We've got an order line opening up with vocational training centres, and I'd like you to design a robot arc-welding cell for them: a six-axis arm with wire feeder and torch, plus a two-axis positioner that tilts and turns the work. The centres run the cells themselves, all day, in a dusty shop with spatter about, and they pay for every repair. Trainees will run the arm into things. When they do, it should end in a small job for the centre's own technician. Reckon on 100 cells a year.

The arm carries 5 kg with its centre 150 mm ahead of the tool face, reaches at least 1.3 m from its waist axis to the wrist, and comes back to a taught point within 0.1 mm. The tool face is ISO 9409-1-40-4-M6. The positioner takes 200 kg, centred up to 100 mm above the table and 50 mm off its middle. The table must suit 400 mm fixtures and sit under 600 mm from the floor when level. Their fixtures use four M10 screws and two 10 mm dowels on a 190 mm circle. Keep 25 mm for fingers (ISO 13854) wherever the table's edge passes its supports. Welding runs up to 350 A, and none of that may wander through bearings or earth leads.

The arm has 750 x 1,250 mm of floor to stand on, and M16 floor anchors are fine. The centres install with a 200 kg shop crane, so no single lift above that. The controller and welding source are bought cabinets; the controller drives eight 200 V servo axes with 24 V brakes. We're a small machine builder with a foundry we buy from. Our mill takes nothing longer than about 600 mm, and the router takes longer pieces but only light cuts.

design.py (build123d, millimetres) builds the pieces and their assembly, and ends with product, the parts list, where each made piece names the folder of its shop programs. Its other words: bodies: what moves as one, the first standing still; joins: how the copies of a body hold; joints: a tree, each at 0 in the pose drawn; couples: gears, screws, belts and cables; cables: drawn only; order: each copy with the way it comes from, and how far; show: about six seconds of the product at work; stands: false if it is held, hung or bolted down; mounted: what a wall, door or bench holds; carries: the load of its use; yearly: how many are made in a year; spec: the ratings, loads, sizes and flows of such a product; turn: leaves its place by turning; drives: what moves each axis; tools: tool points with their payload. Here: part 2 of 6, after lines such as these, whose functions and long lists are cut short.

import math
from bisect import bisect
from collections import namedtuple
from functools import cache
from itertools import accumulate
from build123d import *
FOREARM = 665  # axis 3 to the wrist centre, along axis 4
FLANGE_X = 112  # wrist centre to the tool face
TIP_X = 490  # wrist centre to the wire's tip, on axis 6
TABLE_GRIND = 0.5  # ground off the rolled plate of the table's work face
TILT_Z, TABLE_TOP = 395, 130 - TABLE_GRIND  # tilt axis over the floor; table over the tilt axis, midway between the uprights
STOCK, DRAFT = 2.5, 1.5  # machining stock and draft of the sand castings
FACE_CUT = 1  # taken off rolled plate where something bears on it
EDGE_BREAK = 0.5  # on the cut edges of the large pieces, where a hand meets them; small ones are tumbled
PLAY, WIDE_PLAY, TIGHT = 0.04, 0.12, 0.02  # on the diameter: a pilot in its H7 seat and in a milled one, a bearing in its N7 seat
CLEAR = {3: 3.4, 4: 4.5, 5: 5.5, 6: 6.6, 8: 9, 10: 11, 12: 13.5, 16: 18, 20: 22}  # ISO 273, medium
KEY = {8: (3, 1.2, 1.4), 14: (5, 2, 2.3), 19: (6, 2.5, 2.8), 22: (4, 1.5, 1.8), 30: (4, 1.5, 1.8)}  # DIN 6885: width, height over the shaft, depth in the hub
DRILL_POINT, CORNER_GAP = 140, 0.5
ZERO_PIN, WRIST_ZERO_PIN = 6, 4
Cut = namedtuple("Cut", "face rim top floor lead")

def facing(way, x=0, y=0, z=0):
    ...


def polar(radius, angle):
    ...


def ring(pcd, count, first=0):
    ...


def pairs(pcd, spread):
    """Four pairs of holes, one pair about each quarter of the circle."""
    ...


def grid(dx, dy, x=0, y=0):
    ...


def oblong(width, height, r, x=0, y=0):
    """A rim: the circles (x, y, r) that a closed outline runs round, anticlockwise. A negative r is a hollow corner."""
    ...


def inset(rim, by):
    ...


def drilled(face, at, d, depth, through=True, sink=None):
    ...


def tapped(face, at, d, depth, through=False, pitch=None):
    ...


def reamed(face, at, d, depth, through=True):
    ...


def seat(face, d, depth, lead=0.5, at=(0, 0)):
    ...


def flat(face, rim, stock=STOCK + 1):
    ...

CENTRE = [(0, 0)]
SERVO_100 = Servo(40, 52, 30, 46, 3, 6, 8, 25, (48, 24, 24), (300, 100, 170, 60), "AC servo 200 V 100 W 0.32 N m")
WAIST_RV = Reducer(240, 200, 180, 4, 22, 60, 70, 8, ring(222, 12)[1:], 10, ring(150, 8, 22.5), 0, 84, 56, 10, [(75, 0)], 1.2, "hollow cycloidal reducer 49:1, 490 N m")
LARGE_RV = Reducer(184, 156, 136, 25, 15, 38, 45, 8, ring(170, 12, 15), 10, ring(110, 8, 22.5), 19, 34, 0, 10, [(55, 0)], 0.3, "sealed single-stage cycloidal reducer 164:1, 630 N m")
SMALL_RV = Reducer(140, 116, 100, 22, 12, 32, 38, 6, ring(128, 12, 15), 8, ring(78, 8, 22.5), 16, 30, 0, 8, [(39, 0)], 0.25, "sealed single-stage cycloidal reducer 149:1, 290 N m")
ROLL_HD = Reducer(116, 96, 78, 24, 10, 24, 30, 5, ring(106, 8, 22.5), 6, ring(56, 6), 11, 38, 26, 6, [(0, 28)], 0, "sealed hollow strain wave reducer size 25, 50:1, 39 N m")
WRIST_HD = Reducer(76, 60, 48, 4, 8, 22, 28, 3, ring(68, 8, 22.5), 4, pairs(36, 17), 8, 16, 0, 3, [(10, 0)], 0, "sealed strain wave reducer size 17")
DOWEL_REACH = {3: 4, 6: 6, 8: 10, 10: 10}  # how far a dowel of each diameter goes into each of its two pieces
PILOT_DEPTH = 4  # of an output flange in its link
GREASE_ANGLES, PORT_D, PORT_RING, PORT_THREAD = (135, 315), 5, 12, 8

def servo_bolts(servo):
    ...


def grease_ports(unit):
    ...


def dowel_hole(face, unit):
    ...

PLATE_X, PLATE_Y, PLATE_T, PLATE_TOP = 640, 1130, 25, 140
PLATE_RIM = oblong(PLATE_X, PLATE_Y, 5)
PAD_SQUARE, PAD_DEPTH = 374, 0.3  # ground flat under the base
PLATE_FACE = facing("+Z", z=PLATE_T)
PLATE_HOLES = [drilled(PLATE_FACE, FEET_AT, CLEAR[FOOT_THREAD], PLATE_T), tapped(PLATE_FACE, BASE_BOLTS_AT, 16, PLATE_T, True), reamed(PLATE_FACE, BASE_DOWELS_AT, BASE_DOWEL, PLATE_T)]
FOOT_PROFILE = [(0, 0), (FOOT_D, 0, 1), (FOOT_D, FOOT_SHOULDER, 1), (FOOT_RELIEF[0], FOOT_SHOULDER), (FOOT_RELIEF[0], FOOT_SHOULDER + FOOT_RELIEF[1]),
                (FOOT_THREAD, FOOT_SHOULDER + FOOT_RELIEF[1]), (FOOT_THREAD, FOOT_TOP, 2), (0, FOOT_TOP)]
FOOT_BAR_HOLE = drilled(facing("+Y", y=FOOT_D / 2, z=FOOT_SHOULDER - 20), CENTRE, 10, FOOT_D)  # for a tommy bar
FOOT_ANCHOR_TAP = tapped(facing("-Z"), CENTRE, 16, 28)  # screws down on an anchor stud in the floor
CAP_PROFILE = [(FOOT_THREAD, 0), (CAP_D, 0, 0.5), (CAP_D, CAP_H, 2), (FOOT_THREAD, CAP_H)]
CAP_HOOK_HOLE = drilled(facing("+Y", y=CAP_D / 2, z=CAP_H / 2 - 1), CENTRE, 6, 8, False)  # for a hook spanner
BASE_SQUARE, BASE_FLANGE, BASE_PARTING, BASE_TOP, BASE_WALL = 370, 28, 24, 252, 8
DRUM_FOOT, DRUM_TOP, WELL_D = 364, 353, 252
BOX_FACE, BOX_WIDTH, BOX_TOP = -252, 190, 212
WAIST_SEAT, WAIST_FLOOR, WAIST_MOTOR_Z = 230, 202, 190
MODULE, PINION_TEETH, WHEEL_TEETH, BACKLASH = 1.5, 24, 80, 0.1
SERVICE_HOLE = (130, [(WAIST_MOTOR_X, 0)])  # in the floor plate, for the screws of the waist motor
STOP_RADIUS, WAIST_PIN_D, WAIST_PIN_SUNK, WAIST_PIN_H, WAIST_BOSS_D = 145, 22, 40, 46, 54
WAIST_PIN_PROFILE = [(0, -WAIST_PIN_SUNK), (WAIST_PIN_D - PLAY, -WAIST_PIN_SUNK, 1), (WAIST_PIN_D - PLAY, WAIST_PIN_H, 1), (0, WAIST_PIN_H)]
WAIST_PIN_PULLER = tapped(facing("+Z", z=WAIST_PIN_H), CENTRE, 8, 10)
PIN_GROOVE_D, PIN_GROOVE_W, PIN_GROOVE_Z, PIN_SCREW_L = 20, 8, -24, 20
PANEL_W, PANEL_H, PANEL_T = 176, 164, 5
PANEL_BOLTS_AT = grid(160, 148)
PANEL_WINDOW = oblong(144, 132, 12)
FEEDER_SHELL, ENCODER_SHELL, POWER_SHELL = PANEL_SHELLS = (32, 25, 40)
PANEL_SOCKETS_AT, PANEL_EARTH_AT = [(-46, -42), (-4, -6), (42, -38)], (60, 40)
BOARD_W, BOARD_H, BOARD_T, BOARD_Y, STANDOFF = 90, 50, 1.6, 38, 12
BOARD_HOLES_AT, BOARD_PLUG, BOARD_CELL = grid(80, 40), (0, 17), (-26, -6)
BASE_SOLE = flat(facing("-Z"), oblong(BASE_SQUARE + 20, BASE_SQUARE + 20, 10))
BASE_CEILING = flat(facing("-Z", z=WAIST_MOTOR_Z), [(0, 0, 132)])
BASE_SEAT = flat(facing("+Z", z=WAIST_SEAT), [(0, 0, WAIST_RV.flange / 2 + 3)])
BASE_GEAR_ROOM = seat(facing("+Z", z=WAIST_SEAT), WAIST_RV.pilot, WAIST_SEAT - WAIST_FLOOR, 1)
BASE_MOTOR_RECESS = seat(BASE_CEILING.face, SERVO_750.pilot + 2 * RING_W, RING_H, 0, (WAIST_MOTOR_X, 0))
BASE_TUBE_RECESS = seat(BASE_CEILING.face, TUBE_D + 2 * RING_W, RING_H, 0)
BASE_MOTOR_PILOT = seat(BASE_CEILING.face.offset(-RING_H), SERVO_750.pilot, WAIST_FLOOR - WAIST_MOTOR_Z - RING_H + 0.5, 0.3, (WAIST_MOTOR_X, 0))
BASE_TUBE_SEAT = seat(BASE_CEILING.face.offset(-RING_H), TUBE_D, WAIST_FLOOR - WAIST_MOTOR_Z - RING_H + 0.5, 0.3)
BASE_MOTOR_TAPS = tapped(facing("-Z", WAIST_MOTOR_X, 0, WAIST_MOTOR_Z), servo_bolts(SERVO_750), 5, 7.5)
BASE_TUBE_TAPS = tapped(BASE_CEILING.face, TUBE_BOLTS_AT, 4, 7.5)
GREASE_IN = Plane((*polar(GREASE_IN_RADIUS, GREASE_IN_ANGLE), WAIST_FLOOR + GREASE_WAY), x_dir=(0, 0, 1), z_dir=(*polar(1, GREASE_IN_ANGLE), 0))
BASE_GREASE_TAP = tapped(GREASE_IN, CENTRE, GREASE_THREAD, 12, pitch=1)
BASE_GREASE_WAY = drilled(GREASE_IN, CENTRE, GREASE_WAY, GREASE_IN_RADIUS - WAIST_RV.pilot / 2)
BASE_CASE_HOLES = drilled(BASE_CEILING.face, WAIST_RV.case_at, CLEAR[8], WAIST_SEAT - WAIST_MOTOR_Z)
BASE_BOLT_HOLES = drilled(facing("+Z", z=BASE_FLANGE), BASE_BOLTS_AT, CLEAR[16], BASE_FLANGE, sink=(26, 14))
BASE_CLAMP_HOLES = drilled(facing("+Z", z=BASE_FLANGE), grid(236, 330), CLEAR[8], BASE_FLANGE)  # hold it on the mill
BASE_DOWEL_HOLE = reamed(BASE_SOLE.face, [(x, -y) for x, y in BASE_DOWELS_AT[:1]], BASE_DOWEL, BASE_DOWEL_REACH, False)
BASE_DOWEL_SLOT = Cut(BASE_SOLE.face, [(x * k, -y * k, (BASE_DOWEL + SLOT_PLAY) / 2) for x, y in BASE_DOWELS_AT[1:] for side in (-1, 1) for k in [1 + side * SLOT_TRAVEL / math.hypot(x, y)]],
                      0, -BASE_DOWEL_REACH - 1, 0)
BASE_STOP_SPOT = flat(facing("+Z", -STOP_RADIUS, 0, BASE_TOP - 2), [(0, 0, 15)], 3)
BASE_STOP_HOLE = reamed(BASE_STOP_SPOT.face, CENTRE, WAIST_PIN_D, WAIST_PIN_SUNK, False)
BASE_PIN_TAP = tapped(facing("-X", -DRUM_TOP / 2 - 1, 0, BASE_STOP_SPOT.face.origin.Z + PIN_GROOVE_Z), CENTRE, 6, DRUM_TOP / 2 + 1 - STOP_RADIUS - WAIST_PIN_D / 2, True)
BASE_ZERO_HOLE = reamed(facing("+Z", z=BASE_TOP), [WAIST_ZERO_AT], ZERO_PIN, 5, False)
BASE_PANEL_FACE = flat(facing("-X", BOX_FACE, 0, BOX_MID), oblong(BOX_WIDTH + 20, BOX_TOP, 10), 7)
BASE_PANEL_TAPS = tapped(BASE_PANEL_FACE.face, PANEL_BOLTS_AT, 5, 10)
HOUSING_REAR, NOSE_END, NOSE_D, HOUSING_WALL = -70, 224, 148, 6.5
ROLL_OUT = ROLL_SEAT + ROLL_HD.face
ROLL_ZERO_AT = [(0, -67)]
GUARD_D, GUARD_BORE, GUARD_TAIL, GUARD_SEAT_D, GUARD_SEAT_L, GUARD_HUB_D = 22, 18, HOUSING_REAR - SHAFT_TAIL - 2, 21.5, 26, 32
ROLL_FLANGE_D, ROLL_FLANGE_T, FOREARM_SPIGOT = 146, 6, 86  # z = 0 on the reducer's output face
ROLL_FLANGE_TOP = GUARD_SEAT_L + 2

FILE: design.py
ROLL_FLANGE_PROFILE = [(GUARD_SEAT_D, 0, 0.5), (ROLL_HD.out, 0), (ROLL_HD.out, -PILOT_DEPTH, 0.5), (ROLL_FLANGE_D, -PILOT_DEPTH, 0.5), (ROLL_FLANGE_D, ROLL_FLANGE_T, 0.5),
                       (FOREARM_SPIGOT - PLAY, ROLL_FLANGE_T), (FOREARM_SPIGOT - PLAY, ROLL_FLANGE_T + 4, 0.5), (GUARD_HUB_D, ROLL_FLANGE_T + 4), (GUARD_HUB_D, ROLL_FLANGE_TOP, 1),
                       (GUARD_BORE, ROLL_FLANGE_TOP, 1), (GUARD_BORE, GUARD_SEAT_L), (GUARD_SEAT_D, GUARD_SEAT_L)]
FOREARM_BOLTS_AT = pairs(126, 14)
ROLL_FLANGE_HOLES = drilled(facing("+Z", z=ROLL_FLANGE_T + 4), ROLL_HD.out_at, CLEAR[6], ROLL_FLANGE_T + 4)
ROLL_FLANGE_TAPS = tapped(facing("+Z", z=ROLL_FLANGE_T), FOREARM_BOLTS_AT, 6, ROLL_FLANGE_T + PILOT_DEPTH, True)
FOREARM_DOWEL_AT = [(0, 63)]
ROLL_FLANGE_DOWELS = [reamed(ROLL_FLANGE_HOLES.face, ROLL_HD.pin_at, ROLL_HD.pin, ROLL_FLANGE_HOLES.depth), reamed(ROLL_FLANGE_TAPS.face, FOREARM_DOWEL_AT, ROLL_HD.pin, ROLL_FLANGE_TAPS.depth)]
ROLL_FLANGE_ZERO = drilled(ROLL_FLANGE_TAPS.face, ROLL_ZERO_AT, ZERO_PIN + 1, ROLL_FLANGE_TAPS.depth)

# ---------------------------------------------------------------- forearm and axis 5 (origin on axis 4, over axis 3)
FOREARM_ROOT, FOREARM_FLANGE_T = ROLL_OUT + ROLL_FLANGE_T, 16
FOREARM_ROWS = [(FOREARM_ROOT + 8, 51, 51, 2), (300, 50, 50, 2), (345, 51, 50.5, 2.4), (400, 51, 51, 3.2)]
CHEEK_RIM, CHEEK_FACE, FORK_HALF = [(375, 0, 54.5), (FOREARM, 0, 54)], 56, 41
FORK_ROOT = FOREARM - 70
FORK_RIM = [(FORK_ROOT - 20, 0, -20), (FORK_ROOT - 56, -70, 8), (FOREARM + 72, -70, 8), (FOREARM + 72, 70, 8), (FORK_ROOT - 56, 70, 8)]
FOREARM_ROOM = [(388, 0, 47), (FORK_ROOT - 66, -35, 12), (FORK_ROOT - 28, 0, 14), (FORK_ROOT - 66, 35, 12)]
BEND_CENTRES = 165  # 425-5M belt
BEND_MOTOR_X = FOREARM - BEND_CENTRES
FOREARM_WINDOW = oblong(122, 48, 10, BEND_MOTOR_X - 35, 0)
SIDE_BOLTS_AT = [(x, side * 42) for x in (392, 545, 622) for side in (-1, 1)]
MOTOR_PLATE_W, MOTOR_PLATE_H, MOTOR_PLATE_T, MOTOR_PLATE_SLIDE = 56, 80, 4, 4
MOTOR_PLATE_BOLTS_AT = grid(32, 66)
BEND_BEARING = (60, 78, 10)  # 6812
BEND_END_ROOM = 0.6  # the reducer alone locates the wrist along axis 5; the bearing's outer ring stands off the floor of its seat
BEND_OUT = CHEEK_FACE + WRIST_HD.thick - WRIST_HD.face
BEND_PULLEY_Y = CHEEK_FACE + WRIST_HD.thick + WRIST_HD.back + 0.5

FOREARM_REAR_FACE = flat(facing("-X", FOREARM_ROOT), [(0, 0, NOSE_D / 2 + 3)], 7)
FOREARM_REGISTER = seat(FOREARM_REAR_FACE.face, FOREARM_SPIGOT, 5)
FOREARM_FLANGE_HOLES = drilled(FOREARM_REAR_FACE.face, FOREARM_BOLTS_AT, CLEAR[6], FOREARM_FLANGE_T + 5)
FOREARM_DOWEL_HOLE = reamed(FOREARM_REAR_FACE.face, FOREARM_DOWEL_AT, ROLL_HD.pin, DOWEL_REACH[ROLL_HD.pin] + 1, False)
FOREARM_ROLL_ZERO = reamed(FOREARM_REAR_FACE.face, ROLL_ZERO_AT, ZERO_PIN, FOREARM_FLANGE_T + 1)
FOREARM_BACKFACE = (55, 8)  # inner radius and width of the cut under the screw heads
FOREARM_SIDES = [flat(facing(way, y=side * CHEEK_FACE), inset(CHEEK_RIM, -3)) for way, side in (("-Y", -1), ("+Y", 1))]
CHEEK_EDGE = inset(CHEEK_RIM, CHEEK_FACE * math.tan(math.radians(DRAFT)))  # where the drafted wall meets the milled side
FOREARM_SIDE_TAPS = [taps for side in FOREARM_SIDES for taps in (tapped(side.face, SIDE_BOLTS_AT[:2], 4, 15, True), tapped(side.face, SIDE_BOLTS_AT[2:], 4, 10))]
FOREARM_BEARING_SEAT = seat(FOREARM_SIDES[0].face, BEND_BEARING[1] - TIGHT, BEND_BEARING[2] + 2 + BEND_END_ROOM, at=(FOREARM, 0))
FOREARM_BEARING_BORE = seat(FOREARM_SIDES[0].face, 72, CHEEK_FACE - FORK_HALF + 1, 0, (FOREARM, 0))
FOREARM_BEND_SEAT = seat(FOREARM_SIDES[1].face, WRIST_HD.pilot, CHEEK_FACE - FORK_HALF + 1, at=(FOREARM, 0))
FOREARM_BEND_TAPS = tapped(facing("+Y", FOREARM, CHEEK_FACE), WRIST_HD.case_at, 3, 9)
FOREARM_MOTOR_TAPS = tapped(facing("+Y", BEND_MOTOR_X, CHEEK_FACE), MOTOR_PLATE_BOLTS_AT, 4, 10, True)
BEND_ZERO_AT = [(-44, 0)]
FOREARM_BEND_ZERO = reamed(facing("-Y", FOREARM, -CHEEK_FACE), BEND_ZERO_AT, WRIST_ZERO_PIN, CHEEK_FACE - FORK_HALF + 1)
# The leads of axis 6 cross axis 5 as a flex cable of their own, under the near side cover. From a clamp on the forearm they roll in a U
# onto a drum on the trunnion, where they are clamped again and plugged. They bend at seven diameters and are not twisted
LOOP_R, LOOP_LEADS_Z, LOOP_CLAMP_X, LOOP_CLAMP, LOOP_SCREW_R, LEAD_D = 29, (11, 15.5), 590, (15, 8, 19), 21, 4
DRUM_ANGLE, DRUM_FLOOR, DRUM_H, DRUM_WALL, DRUM_FLANGE, DRUM_GAP = -55, 3, 24, 2, 64, 75  # at the range's ends the leads lie 25 and 265 degrees round the drum
WRIST_SOCKET_THREAD, WRIST_SOCKET_BACK, WRIST_PLUG_D, WRIST_PLUG_Z = 16, 10, 19, 7
FOREARM_CLAMP_TAP = tapped(FOREARM_SIDES[0].face, [(LOOP_CLAMP_X, -LOOP_SCREW_R)], 3, 12.5, True)
# The bend's stop: five degrees past each end of the range, the wrist body's flank lands square on a buffer in the fork's root. The 7 J of wrist,
# rated load and drive at full speed squeeze the buffer by 4 mm (6 degrees), and the wrist stays clear of the casting
BEND_BUMPER, BEND_BUMPER_THREAD, BEND_BUMPER_Y, BEND_BUMPER_ANGLE = 15, 4, 18, 23  # side by side; the angle is from axis 4
FOREARM_BUMPER_SPOTS = [flat(Plane(Pos(FORK_ROOT - 20, side * BEND_BUMPER_Y, 0) * Rot(0, -side * BEND_BUMPER_ANGLE, 0) * facing("+X", 18).location), [(0, 0, 10)]) for side in (-1, 1)]
FOREARM_BUMPER_TAPS = [tapped(spot.face, CENTRE, BEND_BUMPER_THREAD, 12, True) for spot in FOREARM_BUMPER_SPOTS]

SIDE_COVER_H, SIDE_COVER_WALL = 34, 4  # its cast inside stays 5 clear of pulleys and shafts
# Slices from the joint face: height, half depth, how far the rear end has drawn back.
SIDE_COVER_SLICES = [(-STOCK, 52.6, 0), (5, 52.3, 1), (12.5, 52, 2), (19.5, 51.5, 3), (25, 50.3, 4), (29, 48.2, 5), (32.2, 45, 6), (SIDE_COVER_H, 41, 7)]
SIDE_COVER_FACE = flat(facing("-Z"), inset(CHEEK_RIM, -3))
SIDE_COVER_HOLES = drilled(facing("+Z", z=SIDE_COVER_H), SIDE_BOLTS_AT, CLEAR[4], SIDE_COVER_H, sink=(8, 16))

# ---------------------------------------------------------------- wrist, axis 6 and torch (origin at the wrist centre, x along axis 6)
WRIST_HALF, WRIST_FRONT, ADAPTER_T, WRIST_NOSE_D = 39, 58, 14, 78
WRIST_RIM = [(0, 0, 50), (WRIST_FRONT - 2, -WRIST_HALF + 2, 2), (WRIST_FRONT - 2, WRIST_HALF - 2, 2)]
TRUNNION_SPIGOT, TRUNNION_BORE, TRUNNION_BOLTS_AT = 46, 28, ring(53, 4, DRUM_ANGLE + 45)  # its bearing centres it within its play before the screws are tightened
WRIST_NEAR, WRIST_FAR, WRIST_FACE = facing("-Y", y=-WRIST_HALF), facing("+Y", y=WRIST_HALF), facing("+X", WRIST_FRONT)
WRIST_POCKET = Cut(WRIST_FACE, oblong(50, 48, 10.5, -2, 0), 0, -sum(SERVO_100.lengths) - 2, 0)
WRIST_TRUNNION_SEAT = seat(WRIST_NEAR, TRUNNION_SPIGOT, WRIST_HALF + 23)
WRIST_TRUNNION_TAPS = tapped(WRIST_NEAR, TRUNNION_BOLTS_AT, 3, 8)
WRIST_OUT_HOLES = drilled(facing("-Y", y=23), WRIST_HD.out_at, CLEAR[4], BEND_OUT - 23, sink=(7.5, 4.5))
WRIST_OUT_SEAT = seat(WRIST_FAR, WRIST_HD.out, WRIST_HALF - BEND_OUT)
WRIST_OUT_DOWEL = dowel_hole(facing("+Y", y=BEND_OUT), WRIST_HD)
WRIST_BEND_ZERO = reamed(WRIST_NEAR, BEND_ZERO_AT, WRIST_ZERO_PIN, 6, False)
WRIST_NOSE_TAPS = tapped(WRIST_FACE, WRIST_HD.case_at, 3, 9)
WRIST_DOWELS_AT = [(0, -33), (0, 33)]  # a round dowel places the adapter, and a diamond pin clocks it
WRIST_DOWEL_HOLES = reamed(WRIST_FACE, WRIST_DOWELS_AT, 3, 6, False)
TRUNNION_LIP = CHEEK_FACE - 2 - WRIST_HALF  # z from the wrist body's side
TRUNNION_PROFILE = [(TRUNNION_BORE, -4, 1), (TRUNNION_SPIGOT - PLAY, -4, 0.5), (TRUNNION_SPIGOT - PLAY, 0), (BEND_BEARING[0] + 0.01, 0, 0.5), (BEND_BEARING[0] + 0.01, TRUNNION_LIP),
                    (65, TRUNNION_LIP), (65, TRUNNION_LIP + 3, 0.5), (TRUNNION_BORE, TRUNNION_LIP + 3, 2)]
TRUNNION_HOLES = drilled(facing("+Z", z=TRUNNION_LIP + 3), TRUNNION_BOLTS_AT, CLEAR[3], TRUNNION_LIP + 3)
TRUNNION_DRUM_TAPS = tapped(TRUNNION_HOLES.face, ring(2 * LOOP_SCREW_R, 2, DRUM_ANGLE), 3, 9.5)
ADAPTER_PROFILE = [(SERVO_100.pilot, 0, 0.5), (WRIST_NOSE_D, 0, 0.5), (WRIST_NOSE_D, ADAPTER_T, 0.5), (WRIST_HD.pilot, ADAPTER_T, 0.5), (WRIST_HD.pilot, ADAPTER_T - 4.5),
                   (SERVO_100.pilot, ADAPTER_T - 4.5)]
ADAPTER_HOLES = drilled(facing("+Z", z=ADAPTER_T), WRIST_HD.case_at, CLEAR[3], ADAPTER_T)
ADAPTER_MOTOR_HOLES = drilled(facing("+Z", z=ADAPTER_T - 4.5), servo_bolts(SERVO_100), CLEAR[3], ADAPTER_T - 4.5, sink=(6, 3.5))
ADAPTER_DOWEL_HOLES = reamed(facing("+Z", z=ADAPTER_T), WRIST_DOWELS_AT, 3, ADAPTER_T)
NOSE_CAP_H, NOSE_CAP_FOOT = 30, 6  # z from the reducer's flange
NOSE_CAP_PROFILE = [(WRIST_HD.pilot + 0.1, 0, 0.5), (WRIST_NOSE_D, 0, 0.5), (WRIST_NOSE_D, 8), (70, NOSE_CAP_H - 3), (64, NOSE_CAP_H), (55, NOSE_CAP_H), (55, 15), (WRIST_HD.pilot + 0.1, 15)]
NOSE_CAP_NOTCHES = [Cut(facing("+Z", z=NOSE_CAP_H), [(x, y, 3), (1.2 * x, 1.2 * y, 3)], 0, NOSE_CAP_FOOT - NOSE_CAP_H, 0) for x, y in WRIST_HD.case_at]
NOSE_CAP_HOLES = drilled(facing("+Z", z=NOSE_CAP_FOOT), WRIST_HD.case_at, CLEAR[3], NOSE_CAP_FOOT)
FLANGE_ZERO_Z = 3  # from the reducer's output face
NOSE_CAP_ZERO = reamed(facing("+Y", 0, 36, WRIST_HD.face - WRIST_HD.thick + FLANGE_ZERO_Z), CENTRE, WRIST_ZERO_PIN, 9)
TOOL_T = FLANGE_X - WRIST_FRONT - ADAPTER_T - WRIST_HD.face  # ISO 9409-1-40-4-M6
TOOL_PROFILE = [(10, 0), (WRIST_HD.out, 0), (WRIST_HD.out, -PILOT_DEPTH, 0.5), (54, -PILOT_DEPTH, 0.3), (54, TOOL_T - 6), (50, TOOL_T - 6), (50, TOOL_T, 0.5), (25, TOOL_T, 0.5), (25, TOOL_T - 6), (10, TOOL_T - 6)]
TOOL_FACE = facing("+Z", z=TOOL_T)
TOOL_BOLTS_AT, TOOL_PIN_AT = ring(40, 4, 45), [(20, 0)]
TOOL_HOLES = drilled(TOOL_FACE, WRIST_HD.out_at[2:], CLEAR[4], TOOL_T, sink=(7.5, 5))
TOOL_TAPS = tapped(TOOL_FACE, TOOL_BOLTS_AT, 6, TOOL_T, True)
TOOL_PIN_HOLE = reamed(TOOL_FACE, TOOL_PIN_AT, 6, 7, False)
TOOL_DOWEL_HOLE = reamed(facing("+Z", z=TOOL_T - 6), WRIST_HD.pin_at, WRIST_HD.pin, TOOL_T - 6)
TOOL_ZERO = reamed(facing("+Y", 0, 27, FLANGE_ZERO_Z), CENTRE, WRIST_ZERO_PIN, 4, False)
SENSOR_D, SENSOR_L, SENSOR_STUB_D, SENSOR_STUB = 56, 62, 26, 18
BRACKET_X, BRACKET_T, BRACKET_HALF = FLANGE_X + SENSOR_L + SENSOR_STUB - 6, 22, 18
TORCH_Z, CLAMP_X, CLAMP_L, TORCH_SHANK, NECK_ANGLE = 85, 278, 26, 22, 35
BRACKET_RIM = [(BRACKET_X + 3, -21, 3), (BRACKET_X + BRACKET_T - 3, -21, 3), (BRACKET_X + BRACKET_T + 9, 33, -9), (CLAMP_X + CLAMP_L - 6, 48, 6), (CLAMP_X + CLAMP_L - 3, 107, 3),
               (CLAMP_X + 3, 107, 3), (CLAMP_X - 9, 69, -9), (BRACKET_X + 12, 48, 12)]
BRACKET_SEAT = seat(facing("-X", BRACKET_X), SENSOR_STUB_D, 6)
BRACKET_HOLES = drilled(facing("-X", BRACKET_X + 6), ring(15, 3, 90), CLEAR[5], BRACKET_T - 6)
BRACKET_BORE = reamed(facing("-X", CLAMP_X, 0, TORCH_Z), CENTRE, TORCH_SHANK, CLAMP_L)
CLAMP_SLIT, CLAMP_SCREW_Z = 2, TORCH_Z + 18
BRACKET_CLAMP_HOLE = drilled(facing("-Y", CLAMP_X + CLAMP_L / 2, -BRACKET_HALF, CLAMP_SCREW_Z), CENTRE, CLEAR[5], BRACKET_HALF - 1.5, sink=(9.5, 5))
BRACKET_CLAMP_TAP = tapped(facing("-Y", CLAMP_X + CLAMP_L / 2, 0, CLAMP_SCREW_Z), CENTRE, 5, BRACKET_HALF, True)
TORCH_TAIL, NECK_START, NECK_D, NOZZLE_L = 236, 312, 12, 52
NECK_KNEE = TIP_X - TORCH_Z / math.tan(math.radians(NECK_ANGLE))

# ---------------------------------------------------------------- wire feeder
FEEDER_X, HOOD_L, HOOD_W, HOOD_H, HOOD_T = 73, 248, 130, 82, 1.5
TRAY_L, TRAY_W, TRAY_H, TRAY_T = HOOD_L - 8, HOOD_W - 2 * HOOD_T - 0.4, 26, 4
HOOD_SCREWS_X, HOOD_SCREW_Z = (-108, 108), 18
FEEDER_BOLTS_AT = grid(156, 84)
WIRE_Y, WIRE_Z, GAS_X, CURRENT_X, ROLL_D = -12, 44, -50, 58, 30  # heights from the tray's underside
INLET_X, INLET_BEND = -92, 62  # the wire comes in on the far side, beside gas and current
TRAY_LEAD_AT = (104, -44)
FEEDER_SOCKET_D = 30  # the insulating body of the welding lead's socket
TORCH_SLOT, SIDE_SLOTS = 38, ((INLET_X, 16), (GAS_X, 16), (CURRENT_X, FEEDER_SOCKET_D + 4))

# ---------------------------------------------------------------- positioner (origin on the floor, x along the tilt axis)
SPAN, UPRIGHT_W, FRAME_HALF, FRAME_LOW, BED_TOP, BED_T = 255, 100, 170, 4, 110, 6
CROWN_R, CAP_TOP, BAND_T, INNER_T, OUTER_T, GUSSET = 98, 488, 5, 15, 6, 25
PAD_L, PAD_T = 84, 25
PAD_HOLE = (18, 48)  # anchor hole and its distance from the frame
SLOPE = math.degrees(math.atan2(FRAME_HALF, TILT_Z - BED_TOP) - math.asin(CROWN_R / math.hypot(FRAME_HALF, TILT_Z - BED_TOP)))
BAND_END = (CROWN_R * math.cos(math.radians(SLOPE)), TILT_Z + CROWN_R * math.sin(math.radians(SLOPE)))
DUCT_Z = 78  # of the conduit under the bed
DRIVE_DUCT = oblong(80, 56, 20, 0, 252)
COVER_L, COVER_HALF, COVER_LOW, COVER_TOP, COVER_T = 255, 80, 200, 470, 2
COVER_SCREWS_X, COVER_SCREW_Y, COVER_BRACKET_T, COVER_BRACKET_H = (-90, 90), 62, 5, 28
POSITIONER_PANEL_Z = 150
CHEEK_PLANE = facing("+Z", 0, TILT_Z, INNER_T)  # the plates are drawn lying, with y up the upright
CHEEK_DUCT_TAP = tapped(facing("+Z", 0, DUCT_Z, INNER_T), CENTRE, 32, INNER_T, True, 1.5)
# The drive upright is welded first, then faced and bored. What the later welds pull is taken up at the idler: its bearing aligns itself,
# and its housing floats 2.5 mm each way until its screws are tightened, with the cradle in place
TILT_SEAT, CROWN_SETBACK = SPAN + FACE_CUT, 2
DRIVE_CHEEK_FACE = flat(CHEEK_PLANE.offset(-FACE_CUT), [(0, 0, LARGE_RV.flange / 2 + 1)], FACE_CUT)
DRIVE_CHEEK_SEAT = seat(DRIVE_CHEEK_FACE.face, LARGE_RV.pilot, INNER_T, 1)
DRIVE_CHEEK_TAPS = tapped(DRIVE_CHEEK_FACE.face, LARGE_RV.case_at, 8, INNER_T - FACE_CUT, True)
TILT_ZERO_Y, TILT_ZERO_Z = 60, -80
DRIVE_CHEEK_ZERO = reamed(CHEEK_PLANE, [(-TILT_ZERO_Y, TILT_ZERO_Z)], ZERO_PIN, INNER_T)
CHEEK_CLAMP_HOLES = drilled(facing("+Z", 0, DUCT_Z, INNER_T), [(-120, 0), (120, 0)], CLEAR[6], INNER_T)  # under the bed; they hold it on the mill
IDLER_BEARING = (50, 90, 23)  # 2210
IDLER_D, IDLER_LIP, IDLER_BORE, IDLER_FLOAT, IDLER_BOLTS_AT, RETAINER_T = 148, 4, 80, 2.5, ring(128, 6), 4
IDLER_L = IDLER_LIP + IDLER_BEARING[2]  # z from the cheek's hidden face
IDLER_PROFILE = [(IDLER_BORE, 0, 0.5), (IDLER_D, 0, 0.5), (IDLER_D, IDLER_L, 0.5), (IDLER_BEARING[1] - TIGHT, IDLER_L, 1), (IDLER_BEARING[1] - TIGHT, IDLER_LIP), (IDLER_BORE, IDLER_LIP)]
IDLER_HOLES = drilled(facing("+Z", z=IDLER_L), IDLER_BOLTS_AT, 8 + 2 * IDLER_FLOAT, IDLER_L)
IDLER_CHEEK_TAPS = tapped(CHEEK_PLANE, IDLER_BOLTS_AT, 8, INNER_T, True)
# Wall, cheek and the cradle's idler end are open on the axis, for the pin, the housing and a straight driver to the cradle's screws
WALL_OPENING, CHEEK_OPENING, IDLER_END_BORE, IDLER_COVER_D, IDLER_COVER_AT = 156, 112, 86, 184, ring(170, 4, 45)

TABLE_D, TABLE_T, INSULATOR_T, TABLE_HUB_T = 420, 20 - TABLE_GRIND, 4, 8  # the rim stays 45 from both uprights and 29 from the tilt reducer's screws; ISO 13854 asks for 25
TABLE_SOLE_Z = TABLE_TOP - TABLE_T + FACE_CUT
TURN_OUT = TABLE_SOLE_Z - INSULATOR_T - TABLE_HUB_T
TURN_SEAT = TURN_OUT - SMALL_RV.face
CRADLE_LEFT, CRADLE_RIGHT, CRADLE_HALF, CRADLE_LOW, CRADLE_T, CRADLE_SIDE_T, CRADLE_LID_T = -230, 145, 74, -102, 15, 6, 2
CRADLE_TOP, END_T = TURN_SEAT + FACE_CUT, CRADLE_T - FACE_CUT
CRADLE_DECK = CRADLE_TOP - CRADLE_T
END_PLANE = facing("+Z", z=END_T)  # the outer face of each end, milled after welding
HUB_SPIGOT, HUB_BOLTS_AT, HUB_DOWEL_AT, PIN_BOLTS_AT = 40, ring(66, 8, 22.5), [(-x, y) for x, y in LARGE_RV.pin_at], ring(98, 6)
DRIVE_END_BORE = seat(END_PLANE, HUB_SPIGOT, CRADLE_T)
DRIVE_END_HOLES = drilled(END_PLANE, HUB_BOLTS_AT, CLEAR[12], END_T)
DRIVE_END_DOWEL = reamed(END_PLANE, HUB_DOWEL_AT, LARGE_RV.pin, END_T)
DRIVE_END_ZERO = reamed(END_PLANE, [(TILT_ZERO_Y, TILT_ZERO_Z)], ZERO_PIN, END_T)
IDLER_END_SEAT = seat(END_PLANE, IDLER_END_BORE, CRADLE_T)
IDLER_END_TAPS = tapped(END_PLANE, PIN_BOLTS_AT, 6, END_T, True)
LID_BOLT_Y = 55
END_LID_TAPS = tapped(facing("-Y", 0, CRADLE_LOW, END_T / 2), [(-LID_BOLT_Y, 0), (LID_BOLT_Y, 0)], 5, 10)
HUB_D, HUB_L = 148, TILT_SEAT - LARGE_RV.face - CRADLE_RIGHT  # z from the cradle's end
HUB_PROFILE = [(25, -4), (HUB_SPIGOT - PLAY, -4, 0.5), (HUB_SPIGOT - PLAY, 0), (HUB_D, 0, 1), (HUB_D, HUB_L + PILOT_DEPTH, 1), (LARGE_RV.out, HUB_L + PILOT_DEPTH, 0.5), (LARGE_RV.out, HUB_L), (25, HUB_L)]
HUB_HOLES = drilled(facing("-Z"), LARGE_RV.out_at, CLEAR[10], HUB_L, sink=(21.5, HUB_L - 18))
HUB_TAPS = tapped(facing("-Z"), HUB_BOLTS_AT, 12, 29)
HUB_DOWEL_HOLE = reamed(facing("-Z"), HUB_DOWEL_AT, LARGE_RV.pin, HUB_L)  # takes a dowel at each end
HUB_PORT_SUNK = 9  # the grease ways turn outward here, to plugs in the rim
HUB_PORT_WAYS = drilled(facing("+Z", z=HUB_L), [(-x, y) for x, y in grease_ports(LARGE_RV)], PORT_D, HUB_PORT_SUNK + PORT_D / 2, False)
HUB_PORTS = [tapped(Plane((*polar(HUB_D / 2, 180 - angle), HUB_L - HUB_PORT_SUNK), x_dir=(0, 0, 1), z_dir=(*polar(1, 180 - angle), 0)), CENTRE, PORT_THREAD, 11, pitch=1) for angle in GREASE_ANGLES]
HUB_RIM_WAYS = [drilled(port.face, CENTRE, PORT_D, HUB_D / 2 - math.hypot(*LARGE_RV.out_at[0]), False) for port in HUB_PORTS]
PIN_L, PIN_BORE, PIN_FLANGE, PIN_FLANGE_T = SPAN + CRADLE_LEFT + INNER_T + IDLER_L + 5, 36, 110, 10  # z from the cradle's end
PIN_PROFILE = [(PIN_BORE, -5, 2), (IDLER_END_BORE - PLAY, -5, 0.5), (IDLER_END_BORE - PLAY, 0), (PIN_FLANGE, 0, 0.5), (PIN_FLANGE, PIN_FLANGE_T, 1), (IDLER_BEARING[0] - 0.02, PIN_FLANGE_T),
               (IDLER_BEARING[0] - 0.02, PIN_L, 1), (PIN_BORE, PIN_L, 2)]
PIN_HOLES = drilled(facing("+Z", z=PIN_FLANGE_T), PIN_BOLTS_AT, CLEAR[6], PIN_FLANGE_T)

# Two copper-graphite shoes share the 350 A return, at 17 A/cm2. They run on the table's milled underside, well outside its fixture holes
SHOE_X, SHOES_Y, SHOE_W, SHOE_CORNER, SHOE_H, SHOE_LEAD_HOLE = -130, (-30, 30), 32, 5, 25, 14  # square, so that they can't turn and twist their leads
SPRING_D, SPRING_WIRE, SPRING_FREE, SPRING_FITTED = 26, 2, 36, 20  # 63 N each
SHOE_HOLDER_RIM, SHOE_HOLDER_H, SHOE_HOLDER_BOLTS_AT = oblong(48, 140, 6), 42, ring(120, 2, 90)
SPRING_SEAT = TABLE_SOLE_Z - SHOE_H - SPRING_FITTED - CRADLE_TOP
SHOE_HOLDER_FACE = facing("+Z", z=SHOE_HOLDER_H)
SHOE_POCKETS = [Cut(SHOE_HOLDER_FACE, oblong(SHOE_W + 0.3, SHOE_W + 0.3, SHOE_CORNER + 0.15, 0, y), 0, SPRING_SEAT - SHOE_HOLDER_H, 0) for y in SHOES_Y]
SHOE_LEAD_HOLES = drilled(facing("+Z", z=SPRING_SEAT), [(0, y) for y in SHOES_Y], SHOE_LEAD_HOLE, SPRING_SEAT)
SHOE_HOLDER_HOLES = drilled(SHOE_HOLDER_FACE, SHOE_HOLDER_BOLTS_AT, CLEAR[6], SHOE_HOLDER_H, sink=(11, 30))
TURN_ZERO_AT = [polar(100, 30)]
DECK_TOP = facing("+Z", z=CRADLE_T)
DECK_FACE = flat(DECK_TOP.offset(-FACE_CUT), [(0, 0, SMALL_RV.flange / 2 + 2)], FACE_CUT)
DECK_SEAT = seat(DECK_FACE.face, SMALL_RV.pilot, CRADLE_T, 1)
DECK_TAPS = tapped(DECK_FACE.face, SMALL_RV.case_at, 6, CRADLE_T - FACE_CUT, True)
DECK_HOLDER_TAPS = tapped(facing("+Z", SHOE_X, 0, CRADLE_T), SHOE_HOLDER_BOLTS_AT, 6, CRADLE_T, True)
DECK_LEAD_HOLES = (SHOE_LEAD_HOLE + 10, [(SHOE_X, y) for y in SHOES_Y])
DECK_ZERO = reamed(DECK_TOP, TURN_ZERO_AT, ZERO_PIN, CRADLE_T)

# The steel hub is bolted and dowelled to the reducer. The table lies on it on a laminate ring, and is screwed to it from below through bushes that
# locate it; a flush cover shuts its middle. No earthed metal opens into the work face, and all of it stays 4 mm from the table
TABLE_HUB_D, TABLE_BOLTS_AT, TABLE_BORE, TABLE_COVER_D, TABLE_COVER_T, TABLE_COVER_AT, TRACK = 172, ring(150, 8, 22.5), 104, 130, 5, ring(117, 3), (224, 312)
BUSH_D, BUSH_FLANGE, BUSH_FLANGE_T, BUSH_SUNK, TABLE_WASHER, SPRING_WASHER = 12, 26, 3, 3, (8.4, 24, 2), (8.4, 18, 2)  # ISO 7093, DIN 6796
TABLE_HUB_PROFILE = [(56, 0, 0.5), (SMALL_RV.out, 0), (SMALL_RV.out, -PILOT_DEPTH, 0.5), (112, -PILOT_DEPTH, 0.5), (112, 0), (TABLE_HUB_D, 0, 0.5), (TABLE_HUB_D, TABLE_HUB_T, 0.5), (56, TABLE_HUB_T, 0.5)]
TABLE_HUB_FACE = facing("+Z", z=TABLE_HUB_T)
TABLE_HUB_HOLES = drilled(TABLE_HUB_FACE, SMALL_RV.out_at, CLEAR[8], TABLE_HUB_T)
TABLE_HUB_BUSHES = drilled(TABLE_HUB_FACE, TABLE_BOLTS_AT, BUSH_D, TABLE_HUB_T)
TABLE_HUB_DOWEL = reamed(TABLE_HUB_FACE, SMALL_RV.pin_at, SMALL_RV.pin, TABLE_HUB_T)
TABLE_HUB_PORTS = tapped(TABLE_HUB_FACE, grease_ports(SMALL_RV), PORT_THREAD, TABLE_HUB_T, True, 1)  # reached with the cover off
INSULATOR_RIM, INSULATOR_FACE = [(0, 0, TABLE_HUB_D / 2 + 2)], facing("+Z", z=INSULATOR_T)
INSULATOR_BORE = seat(INSULATOR_FACE, TABLE_BORE - 8, INSULATOR_T + 0.5, 0)
INSULATOR_HOLES = drilled(INSULATOR_FACE, TABLE_BOLTS_AT, BUSH_D, INSULATOR_T)
BUSH_L = TABLE_HUB_T + INSULATOR_T + BUSH_SUNK - 0.5
BUSH_PROFILE = [(8.5, -BUSH_L), (BUSH_D - 0.05, -BUSH_L, 0.5), (BUSH_D - 0.05, 0), (BUSH_FLANGE, 0), (BUSH_FLANGE, BUSH_FLANGE_T), (8.5, BUSH_FLANGE_T)]
TABLE_FACE = facing("+Z", z=TABLE_T)
TABLE_SOLE = flat(facing("-Z", z=FACE_CUT), [(0, 0, TABLE_HUB_D / 2 + 2.5)], FACE_CUT)
TABLE_HUB_TAPS = tapped(TABLE_SOLE.face, TABLE_BOLTS_AT, 8, 13)._replace(sink=(BUSH_D, BUSH_SUNK))
TABLE_RECESS = seat(TABLE_FACE, TABLE_COVER_D + 0.6, TABLE_COVER_T + 0.2)
TABLE_COVER_TAPS = tapped(TABLE_FACE.offset(TABLE_RECESS.floor), TABLE_COVER_AT, 4, 9.5)
TABLE_COVER_HOLES = drilled(facing("+Z", z=TABLE_COVER_T), TABLE_COVER_AT, CLEAR[4], TABLE_COVER_T, sink=(8.5, 2.5))
TABLE_ZERO = reamed(TABLE_FACE, TURN_ZERO_AT, ZERO_PIN, TABLE_T)
WORK_PCD = 190
TABLE_TAPS = tapped(TABLE_FACE, ring(WORK_PCD, 4), 10, TABLE_T, True)
WORK_DOWEL, WORK_DOWEL_L, WORK_DOWEL_SUNK = 10, 20, 12  # two dowels locate work or fixture on the ground face; they lie under its flange
TABLE_DOWEL_HOLES = reamed(TABLE_FACE, ring(WORK_PCD, 2, 135), WORK_DOWEL, WORK_DOWEL_SUNK, False)
WORK_FLANGE, WORK_FLANGE_T, WORK_D, WORK_H = 224, 16, 122, 324


# ================================================================ sketches and features
def outline(rim):
    """The face inside the tangents and arcs that run round the rim's circles."""
    if len(rim) == 1:
        return Face(Wire([Edge.make_circle(rim[0][2], Plane(rim[0][:2]))]))
    normals = [math.atan2(b[1] - a[1], b[0] - a[0]) - math.acos((a[2] - b[2]) / math.dist(a[:2], b[:2])) for a, b in zip(rim, rim[1:] + rim[:1])]
    on = lambda circle, angle: Vector(circle[0] + circle[2] * math.cos(angle), circle[1] + circle[2] * math.sin(angle))
    edges = []
    for k, circle in enumerate(rim):
        come, go = normals[k - 1], normals[k]
        sweep = (go - come) % math.tau if circle[2] > 0 else -((come - go) % math.tau)
        if circle[2]:
            edges.append(Edge.make_three_point_arc(on(circle, come), on(circle, come + sweep / 2), on(circle, go)))
        edges.append(Edge.make_line(on(circle, go), on(rim[(k + 1) % len(rim)], go)))
    return Face(Wire(edges))


def corners(profile):
    """A turned profile as (radius, z) points, with its chamfers cut."""
    points, out = [Vector(p[0] / 2, p[1]) for p in profile], []
    for k, (here, given) in enumerate(zip(points, profile)):
        ways = (points[k - 1] - here, points[(k + 1) % len(points)] - here)
        out += [here + way.normalized() * given[2] for way in ways] if len(given) > 2 else [here]
    return [(p.X, p.Y) for p in out]


def half_section(profile):
    return Plane.XZ * Face(Wire.make_polygon(corners(profile)))


def cast_round(profile, plane=Plane.XY):
    """A body of revolution about the plane's normal; a third number rounds that corner."""
    with BuildPart() as body:
        with BuildSketch(Plane.XZ) as section:
            Polygon(*[(p[0] / 2, p[1]) for p in profile], align=None)
            for d, z, r in (p for p in profile if len(p) > 2):
                fillet(section.vertices().sort_by_distance((d / 2, z))[0], r)
        revolve(axis=Axis.Z)
    return plane * body.part.solid()


def pad(plane, rim, height, edge=0, draft=DRAFT):
    """A drafted block that stands on the plane, with its top edge rounded."""
    with BuildPart() as block:
        loft([outline(rim), Pos(0, 0, height) * outline(inset(rim, height * math.tan(math.radians(draft))))], ruled=True)
        if edge:
            fillet(block.faces().sort_by(Axis.Z)[-1].edges(), edge)
    return plane * block.part.solid()


def both_ways(rim, near, far, edge=0, y=0):
    """Two pads back to back on the parting plane y; the rim is in x and z."""
    return pad(facing("-Y", y=y), rim, near, edge).fuse(pad(facing("+Y", y=y), flipped(rim), far, edge))


def blend_in(shape, radius):
    """Adds a body to the part that is being built, with a fillet where the two meet."""
    add(shape)
    fillet(edges(Select.NEW), radius)


def break_rim(cut):
    """Chamfers the outer edge of the face that the cut has left on the part that is being built."""
    chamfer(faces().filter_by(cut.face).filter_by(lambda face: cut.face.contains(face.center(), 0.01)).sort_by(SortBy.AREA)[-1].outer_wire().edges(), EDGE_BREAK)


def flipped(rim):
    return [(x, -y, r) for x, y, r in reversed(rim)]

def section(x, half_y, half_z, fullness):
    """A rounded section across x, from an ellipse (2) to nearly square (6); both halves lean in from the parting y = 0."""
    edges = []
    for side in (1, -1):
        lean = math.tan(math.radians(DRAFT)) * half_y
        turns = [k * math.pi / 400 for k in range(401)]
        rise = [abs(math.sin(t)) ** (2 / fullness) if 0 < k < 400 else 0 for k, t in enumerate(turns)]
        fine = [Vector(x, side * half_y * r, (half_z - lean * r * (1 - r)) * math.copysign(abs(math.cos(t)) ** (2 / fullness), math.cos(t))) for t, r in zip(turns, rise)]
        run = [0, *accumulate((b - a).length for a, b in zip(fine, fine[1:]))]
        spots = [(bisect(run, s := run[-1] * k / 12) - 1, s) for k in range(1, 12)]
        points = [fine[0], *(fine[i] + (fine[i + 1] - fine[i]) * ((s - run[i]) / (run[i + 1] - run[i])) for i, s in spots), fine[-1]]
        ways = [Vector(0, way * side * half_y, -lean).normalized() * (run[-1] / 12) for way in (1, -1)]
        edges.append(Edge.make_spline(points, ways, parameters=list(range(13)), scale=False))
    return Wire(edges)


def flowing(rows, wall=0, z=0, count=18):
    """A smooth body along x through the rows, or the room inside it. The sections are taken at even steps, on curves that never overshoot the rows."""
    steps = [b[0] - a[0] for a, b in zip(rows, rows[1:])]
    rates = [[(v - u) / h for u, v in zip(a, b)] for a, b, h in zip(rows, rows[1:], steps)]
    slopes = [rates[0], *([2 * p * q / (p + q) if p * q > 0 else 0 for p, q in zip(a, b)] for a, b in zip(rates, rates[1:])), rates[-1]]
    wires = []
    for i in range(count):
        s, k = i * sum(steps) / (count - 1), 0
        while k < len(steps) - 1 and s > steps[k]:
            s, k = s - steps[k], k + 1
        t, h = s / steps[k], steps[k]
        x, half_y, half_z, fullness = [(1 + 2 * t) * (1 - t) ** 2 * a + t * (1 - t) ** 2 * h * p + t * t * (3 - 2 * t) * b + t * t * (t - 1) * h * q
                                       for a, b, p, q in zip(rows[k], rows[k + 1], slopes[k], slopes[k + 1])]
        wires.append(Pos(0, 0, z) * section(x, half_y - wall, half_z - wall, fullness))
    return Solid.make_loft(wires)


def hole_depths(holes):
    """Diameter and full-diameter depth of the drill, and the depth of the tap or reamer after it."""
    if holes.kind == "tap":
        depth = holes.depth + 2 * holes.pitch * holes.through
        return round(round((holes.d - holes.pitch) * 20) / 20, 2), depth + 2 * holes.pitch, depth
    depth = holes.depth + holes.through
    return (holes.d - 0.2, depth + 1, depth) if holes.kind == "ream" else (holes.d, depth, depth)


def hole_tool(holes):
    core, deep, sized = hole_depths(holes)
    point = core / 2 / math.tan(math.radians(DRILL_POINT / 2))
    mouth = [(holes.sink[0], 0.5), (holes.sink[0], -holes.sink[1]), (holes.d, -holes.sink[1])] if holes.sink else [(holes.d, 0.5)]
    if holes.kind == "countersink":
        mouth = [(holes.sink[0] + 1, 0.5), (holes.d, (holes.d - holes.sink[0]) / 2)]
    step = [(holes.d, -sized), (core, -sized)] if deep > sized else []
    return Solid.revolve(half_section([(0, 0.5), *mouth, *step, (core, -deep), (0, -deep - point)]), 360, Axis.Z)


def cut_tool(cut):
    if len(cut.rim) > 1:
        return Solid.extrude(Pos(0, 0, cut.floor) * outline(cut.rim), (0, 0, cut.top - cut.floor + 0.3))
    x, y, r = cut.rim[0]
    mouth = [(2 * (r + cut.lead + 0.3), cut.top + 0.3), (2 * r, cut.top - cut.lead)] if cut.lead else [(2 * r, cut.top + 0.3)]
    return Pos(x, y) * Solid.revolve(half_section([(0, cut.top + 0.3), *mouth, (2 * r, cut.floor), (0, cut.floor)]), 360, Axis.Z)


def machine(*features):
    """Cuts faces, seats and hole patterns from the part that is being built."""
    for feature in features:
        if isinstance(feature, Cut):
            add(feature.face * cut_tool(feature), mode=Mode.SUBTRACT, clean=False)
        else:
            tool = hole_tool(feature)
            add([feature.face.location * Pos(*at) * tool for at in feature.at], mode=Mode.SUBTRACT, clean=False)


def turned(profile, *features):
    with BuildPart() as piece:
        revolve(half_section(profile), Axis.Z)
        machine(*features)
    return piece.part


def plate(rim, thick, windows=(), holes=(), features=()):
    """A flat plate on z = 0, with windows (rims) and round holes (diameter, places)."""
    with BuildPart() as piece:
        with BuildSketch():
            add(outline(rim))
            for window in windows:
                add(outline(window), mode=Mode.SUBTRACT)
            for d, places in holes:
                with Locations(*places):
                    Circle(d / 2, mode=Mode.SUBTRACT)
        extrude(amount=thick)
        machine(*features)
    return piece.part


def bent_strip(points, thick, radius):
    """The section of a bent sheet: the points run along its outside, and the metal lies to their left."""
    points = [Vector(*p) for p in points]
    ways = [(b - a).normalized() for a, b in zip(points, points[1:])]
    lefts = [Vector(-w.Y, w.X) for w in ways]
    mitres = [lefts[0], *[(a + b) / (1 + a.dot(b)) for a, b in zip(lefts, lefts[1:])], lefts[-1]]
    inner = [p + m * thick for p, m in zip(points, mitres)]
    with BuildSketch() as strip:
        Polygon(*points, *reversed(inner), align=None)
        for outer_corner, inner_corner in zip(points[1:-1], inner[1:-1]):
            fillet(strip.vertices().sort_by_distance(inner_corner)[0], radius)
            fillet(strip.vertices().sort_by_distance(outer_corner)[0], radius + thick)
    return strip.sketch


def channel(length, width, height, thick):
    """A U of sheet along x: its web lies on z = 0 and its flanges stand up; the bends' inner radius is the thickness."""
    with BuildPart() as piece:
        section = bent_strip([(-width / 2, height), (-width / 2, 0), (width / 2, 0), (width / 2, height)], thick, thick)
        extrude(Plane.YZ.offset(-length / 2) * section, length, dir=(1, 0, 0))
    return piece.part


def folded_box(length, width, height, thick, ends):
    """A channel with the named ends (1, -1) folded up too; the long flanges run on to close the corners."""
    bend = 2 * thick
    low, high = (side * (length / 2 - bend * (side in ends)) for side in (-1, 1))
    with BuildPart() as piece:
        add(Pos((low + high) / 2, 0) * channel(high - low, width, height, thick))
        with Locations(*[(0, side * (width - thick) / 2, (height + bend) / 2) for side in (-1, 1)]):
            Box(length, thick, height - bend)
        for side in ends:
            flap = bent_strip([(length / 2 - 3 * bend, 0), (length / 2, 0), (length / 2, height)], thick, thick)
            extrude(Rot(0, 0, 90 - 90 * side) * (Plane.XZ * flap), width / 2 - bend, both=True)
            with Locations((side * (length - thick) / 2, 0, (height + bend) / 2)):
                Box(thick, width - bend - 2 * CORNER_GAP, height - bend)
    return piece.part


def gear_outline(teeth):
    """Involute teeth of 20 degrees, one of them on +x."""
    pitch = MODULE * teeth / 2
    base, tip, root = pitch * math.cos(math.radians(20)), pitch + MODULE, pitch - 1.25 * MODULE
    involute = lambda r: math.tan(a := math.acos(min(base / r, 1))) - a
    half = lambda r: math.degrees((math.pi * MODULE - BACKLASH) / 4 / pitch + involute(pitch) - involute(r))
    low, edges = max(base, root + 0.35 * MODULE), []
    foot = half(low) + math.degrees(0.2 * MODULE / root)
    for k in range(teeth):
        at = lambda r, angle: Vector(*polar(r, 360 * k / teeth + angle))
        flank = lambda side: Edge.make_three_point_arc(*[at(r, side * half(r)) for r in (low, pitch, tip)])
        edges += [Edge.make_line(at(root, -foot), at(low, -half(low))), flank(-1), Edge.make_line(at(tip, -half(tip)), at(tip, half(tip))), flank(1),
                  Edge.make_line(at(low, half(low)), at(root, foot)), Edge.make_line(at(root, foot), at(root, 360 / teeth - foot))]
    return Face(Wire(edges))


def keyway(shaft, low, high):
    """Cuts a hub's keyway on +x."""
    width, _, depth = KEY[shaft]
    with Locations((0, 0, low)):
        Box(shaft / 2 + depth, width + 0.02, high - low, align=(Align.MIN, Align.CENTER, Align.MIN), mode=Mode.SUBTRACT)


def rod(d, low, high, at=CENTRE, mode=Mode.ADD):
    with Locations(*[(x, y, (low + high) / 2) for x, y in at]):
        Cylinder(d / 2, high - low, mode=mode)


def bore(d, low, high, at=CENTRE):
    rod(d, low, high, at, Mode.SUBTRACT)


def bar(d, start, end, mode=Mode.ADD):
    way = Vector(end) - Vector(start)
    add(Solid.make_cylinder(d / 2, way.length, Plane(start, z_dir=way)), mode=mode)


# ================================================================ floor plate and base
def make_floor_plate():
    with BuildPart() as floor_plate:
        extrude(outline(PLATE_RIM), PLATE_T, dir=(0, 0, 1))
        chamfer(floor_plate.edges().filter_by(Plane.XY), EDGE_BREAK)
        bore(SERVICE_HOLE[0], 0, PLATE_T, SERVICE_HOLE[1])
        machine(Cut(PLATE_FACE, oblong(PAD_SQUARE, PAD_SQUARE, 0), 0, -PAD_DEPTH, 0), *PLATE_HOLES)
    return floor_plate.part


def make_foot():
    return turned(FOOT_PROFILE, FOOT_BAR_HOLE, FOOT_ANCHOR_TAP)


def make_foot_cap():
    return turned(CAP_PROFILE, CAP_HOOK_HOLE)


@cache
def base_skin():
    with BuildPart() as skin:
        add(cast_round([(0, BASE_PARTING), (DRUM_FOOT, BASE_PARTING), (DRUM_TOP, BASE_TOP, 6), (WELL_D, BASE_TOP, 4), (WELL_D - 2, WAIST_SEAT + STOCK, 1.5),
                        (WAIST_RV.pilot - 2 * STOCK, WAIST_SEAT + STOCK), (WAIST_RV.pilot - 2 * STOCK - 2, WAIST_FLOOR + STOCK, 3), (0, WAIST_FLOOR + STOCK)]))
        blend_in(pad(facing("+Z", z=BASE_PARTING), oblong(130, BOX_WIDTH, 14, BOX_FACE - 5 + 65), BOX_TOP - BASE_PARTING, 6, 1.2), 8)
        add(pad(facing("+Z", z=BASE_PARTING), oblong(BASE_SQUARE, BASE_SQUARE, 30), BASE_FLANGE - BASE_PARTING, 2))
        add(pad(facing("-Z", z=BASE_PARTING), oblong(BASE_SQUARE, BASE_SQUARE, 30), BASE_PARTING + STOCK))
    return skin.part


CORE_FOOT = [(0, -40), (DRUM_FOOT - 2 * BASE_WALL - 8, -40), (DRUM_FOOT - 2 * BASE_WALL, BASE_FLANGE)]


def base_prints():
    return [cast_round([*CORE_FOOT, (0, BASE_FLANGE)]), pad(BASE_PANEL_FACE.face.offset(-16), PANEL_WINDOW, 46, draft=0)]


def base_tail_print():
    """Carries the window's print down to the parting, so that the pattern draws. The core fills it, and forms the wall round the window."""
    return pad(facing("+Z", z=BASE_PARTING), oblong(48, BOX_WIDTH - 32, 6, BOX_FACE - 14), BOX_TOP - BASE_PARTING - 20)


@cache
def base_core():
    with BuildPart() as core:
        add(cast_round([*CORE_FOOT, (DRUM_TOP - 2 * BASE_WALL, BASE_TOP - 9, 6),
                        (WELL_D + 18, BASE_TOP - 9, 6), (WELL_D + 14, WAIST_SEAT - 8, 10), (244, WAIST_SEAT - 14, 6), (242, WAIST_MOTOR_Z - STOCK, 3), (0, WAIST_MOTOR_Z - STOCK)]))
        add(pad(facing("+Z", z=BASE_FLANGE + BASE_WALL), oblong(106, BOX_WIDTH - 2 * BASE_WALL - 2, 12, BOX_FACE + 10 + 53), BOX_TOP - BASE_FLANGE - 2 * BASE_WALL, 5, 1.2))
        boss = BASE_TOP - WAIST_PIN_SUNK - 13
        add(cast_round([(0, boss), (WAIST_BOSS_D, boss, 8), (WAIST_BOSS_D + 4, BASE_TOP), (0, BASE_TOP)], facing("+Z", -STOP_RADIUS)), mode=Mode.SUBTRACT)
        add(pad(GREASE_IN, [(0, 0, 11), (BASE_TOP - GREASE_IN.origin.Z, 0, 11)], 66, draft=0).translate(GREASE_IN.z_dir * -66), mode=Mode.SUBTRACT)
        add(base_prints()[1])
    return core.part


def make_base():
    with BuildPart() as base:
        add(base_skin())
        add(base_core(), mode=Mode.SUBTRACT)
        machine(BASE_SOLE, BASE_CEILING, BASE_SEAT, BASE_GEAR_ROOM, BASE_MOTOR_RECESS, BASE_TUBE_RECESS, BASE_MOTOR_PILOT, BASE_TUBE_SEAT, BASE_STOP_SPOT, BASE_PANEL_FACE)
        machine(BASE_MOTOR_TAPS, BASE_TUBE_TAPS, BASE_CASE_HOLES, BASE_BOLT_HOLES, BASE_CLAMP_HOLES, BASE_DOWEL_HOLE, BASE_DOWEL_SLOT, BASE_STOP_HOLE, BASE_PANEL_TAPS)
        machine(BASE_GREASE_WAY, BASE_GREASE_TAP, BASE_ZERO_HOLE, BASE_PIN_TAP)
    return base.part


def make_waist_stop_pin():
    with BuildPart() as pin:
        revolve(half_section(WAIST_PIN_PROFILE), Axis.Z)
        add(sleeve(PIN_GROOVE_D, WAIST_PIN_D + 2, PIN_GROOVE_W, PIN_GROOVE_Z - PIN_GROOVE_W / 2), mode=Mode.SUBTRACT)
        machine(WAIST_PIN_PULLER)
    return pin.part


PANEL_HOLES = [(CLEAR[5], PANEL_BOLTS_AT), *[(shell + 0.4, [at]) for shell, at in zip(PANEL_SHELLS, PANEL_SOCKETS_AT)]]
PANEL_EARTH_TAP = tapped(facing("+Z", z=PANEL_T), [PANEL_EARTH_AT], 5, PANEL_T, True)
PANEL_STANDOFF_HOLES = reamed(facing("+Z", 0, BOARD_Y, PANEL_T), BOARD_HOLES_AT, 4.2, PANEL_T)


def make_connector_panel():
    return plate(oblong(PANEL_W, PANEL_H, 8), PANEL_T, holes=PANEL_HOLES, features=[PANEL_STANDOFF_HOLES, PANEL_EARTH_TAP])
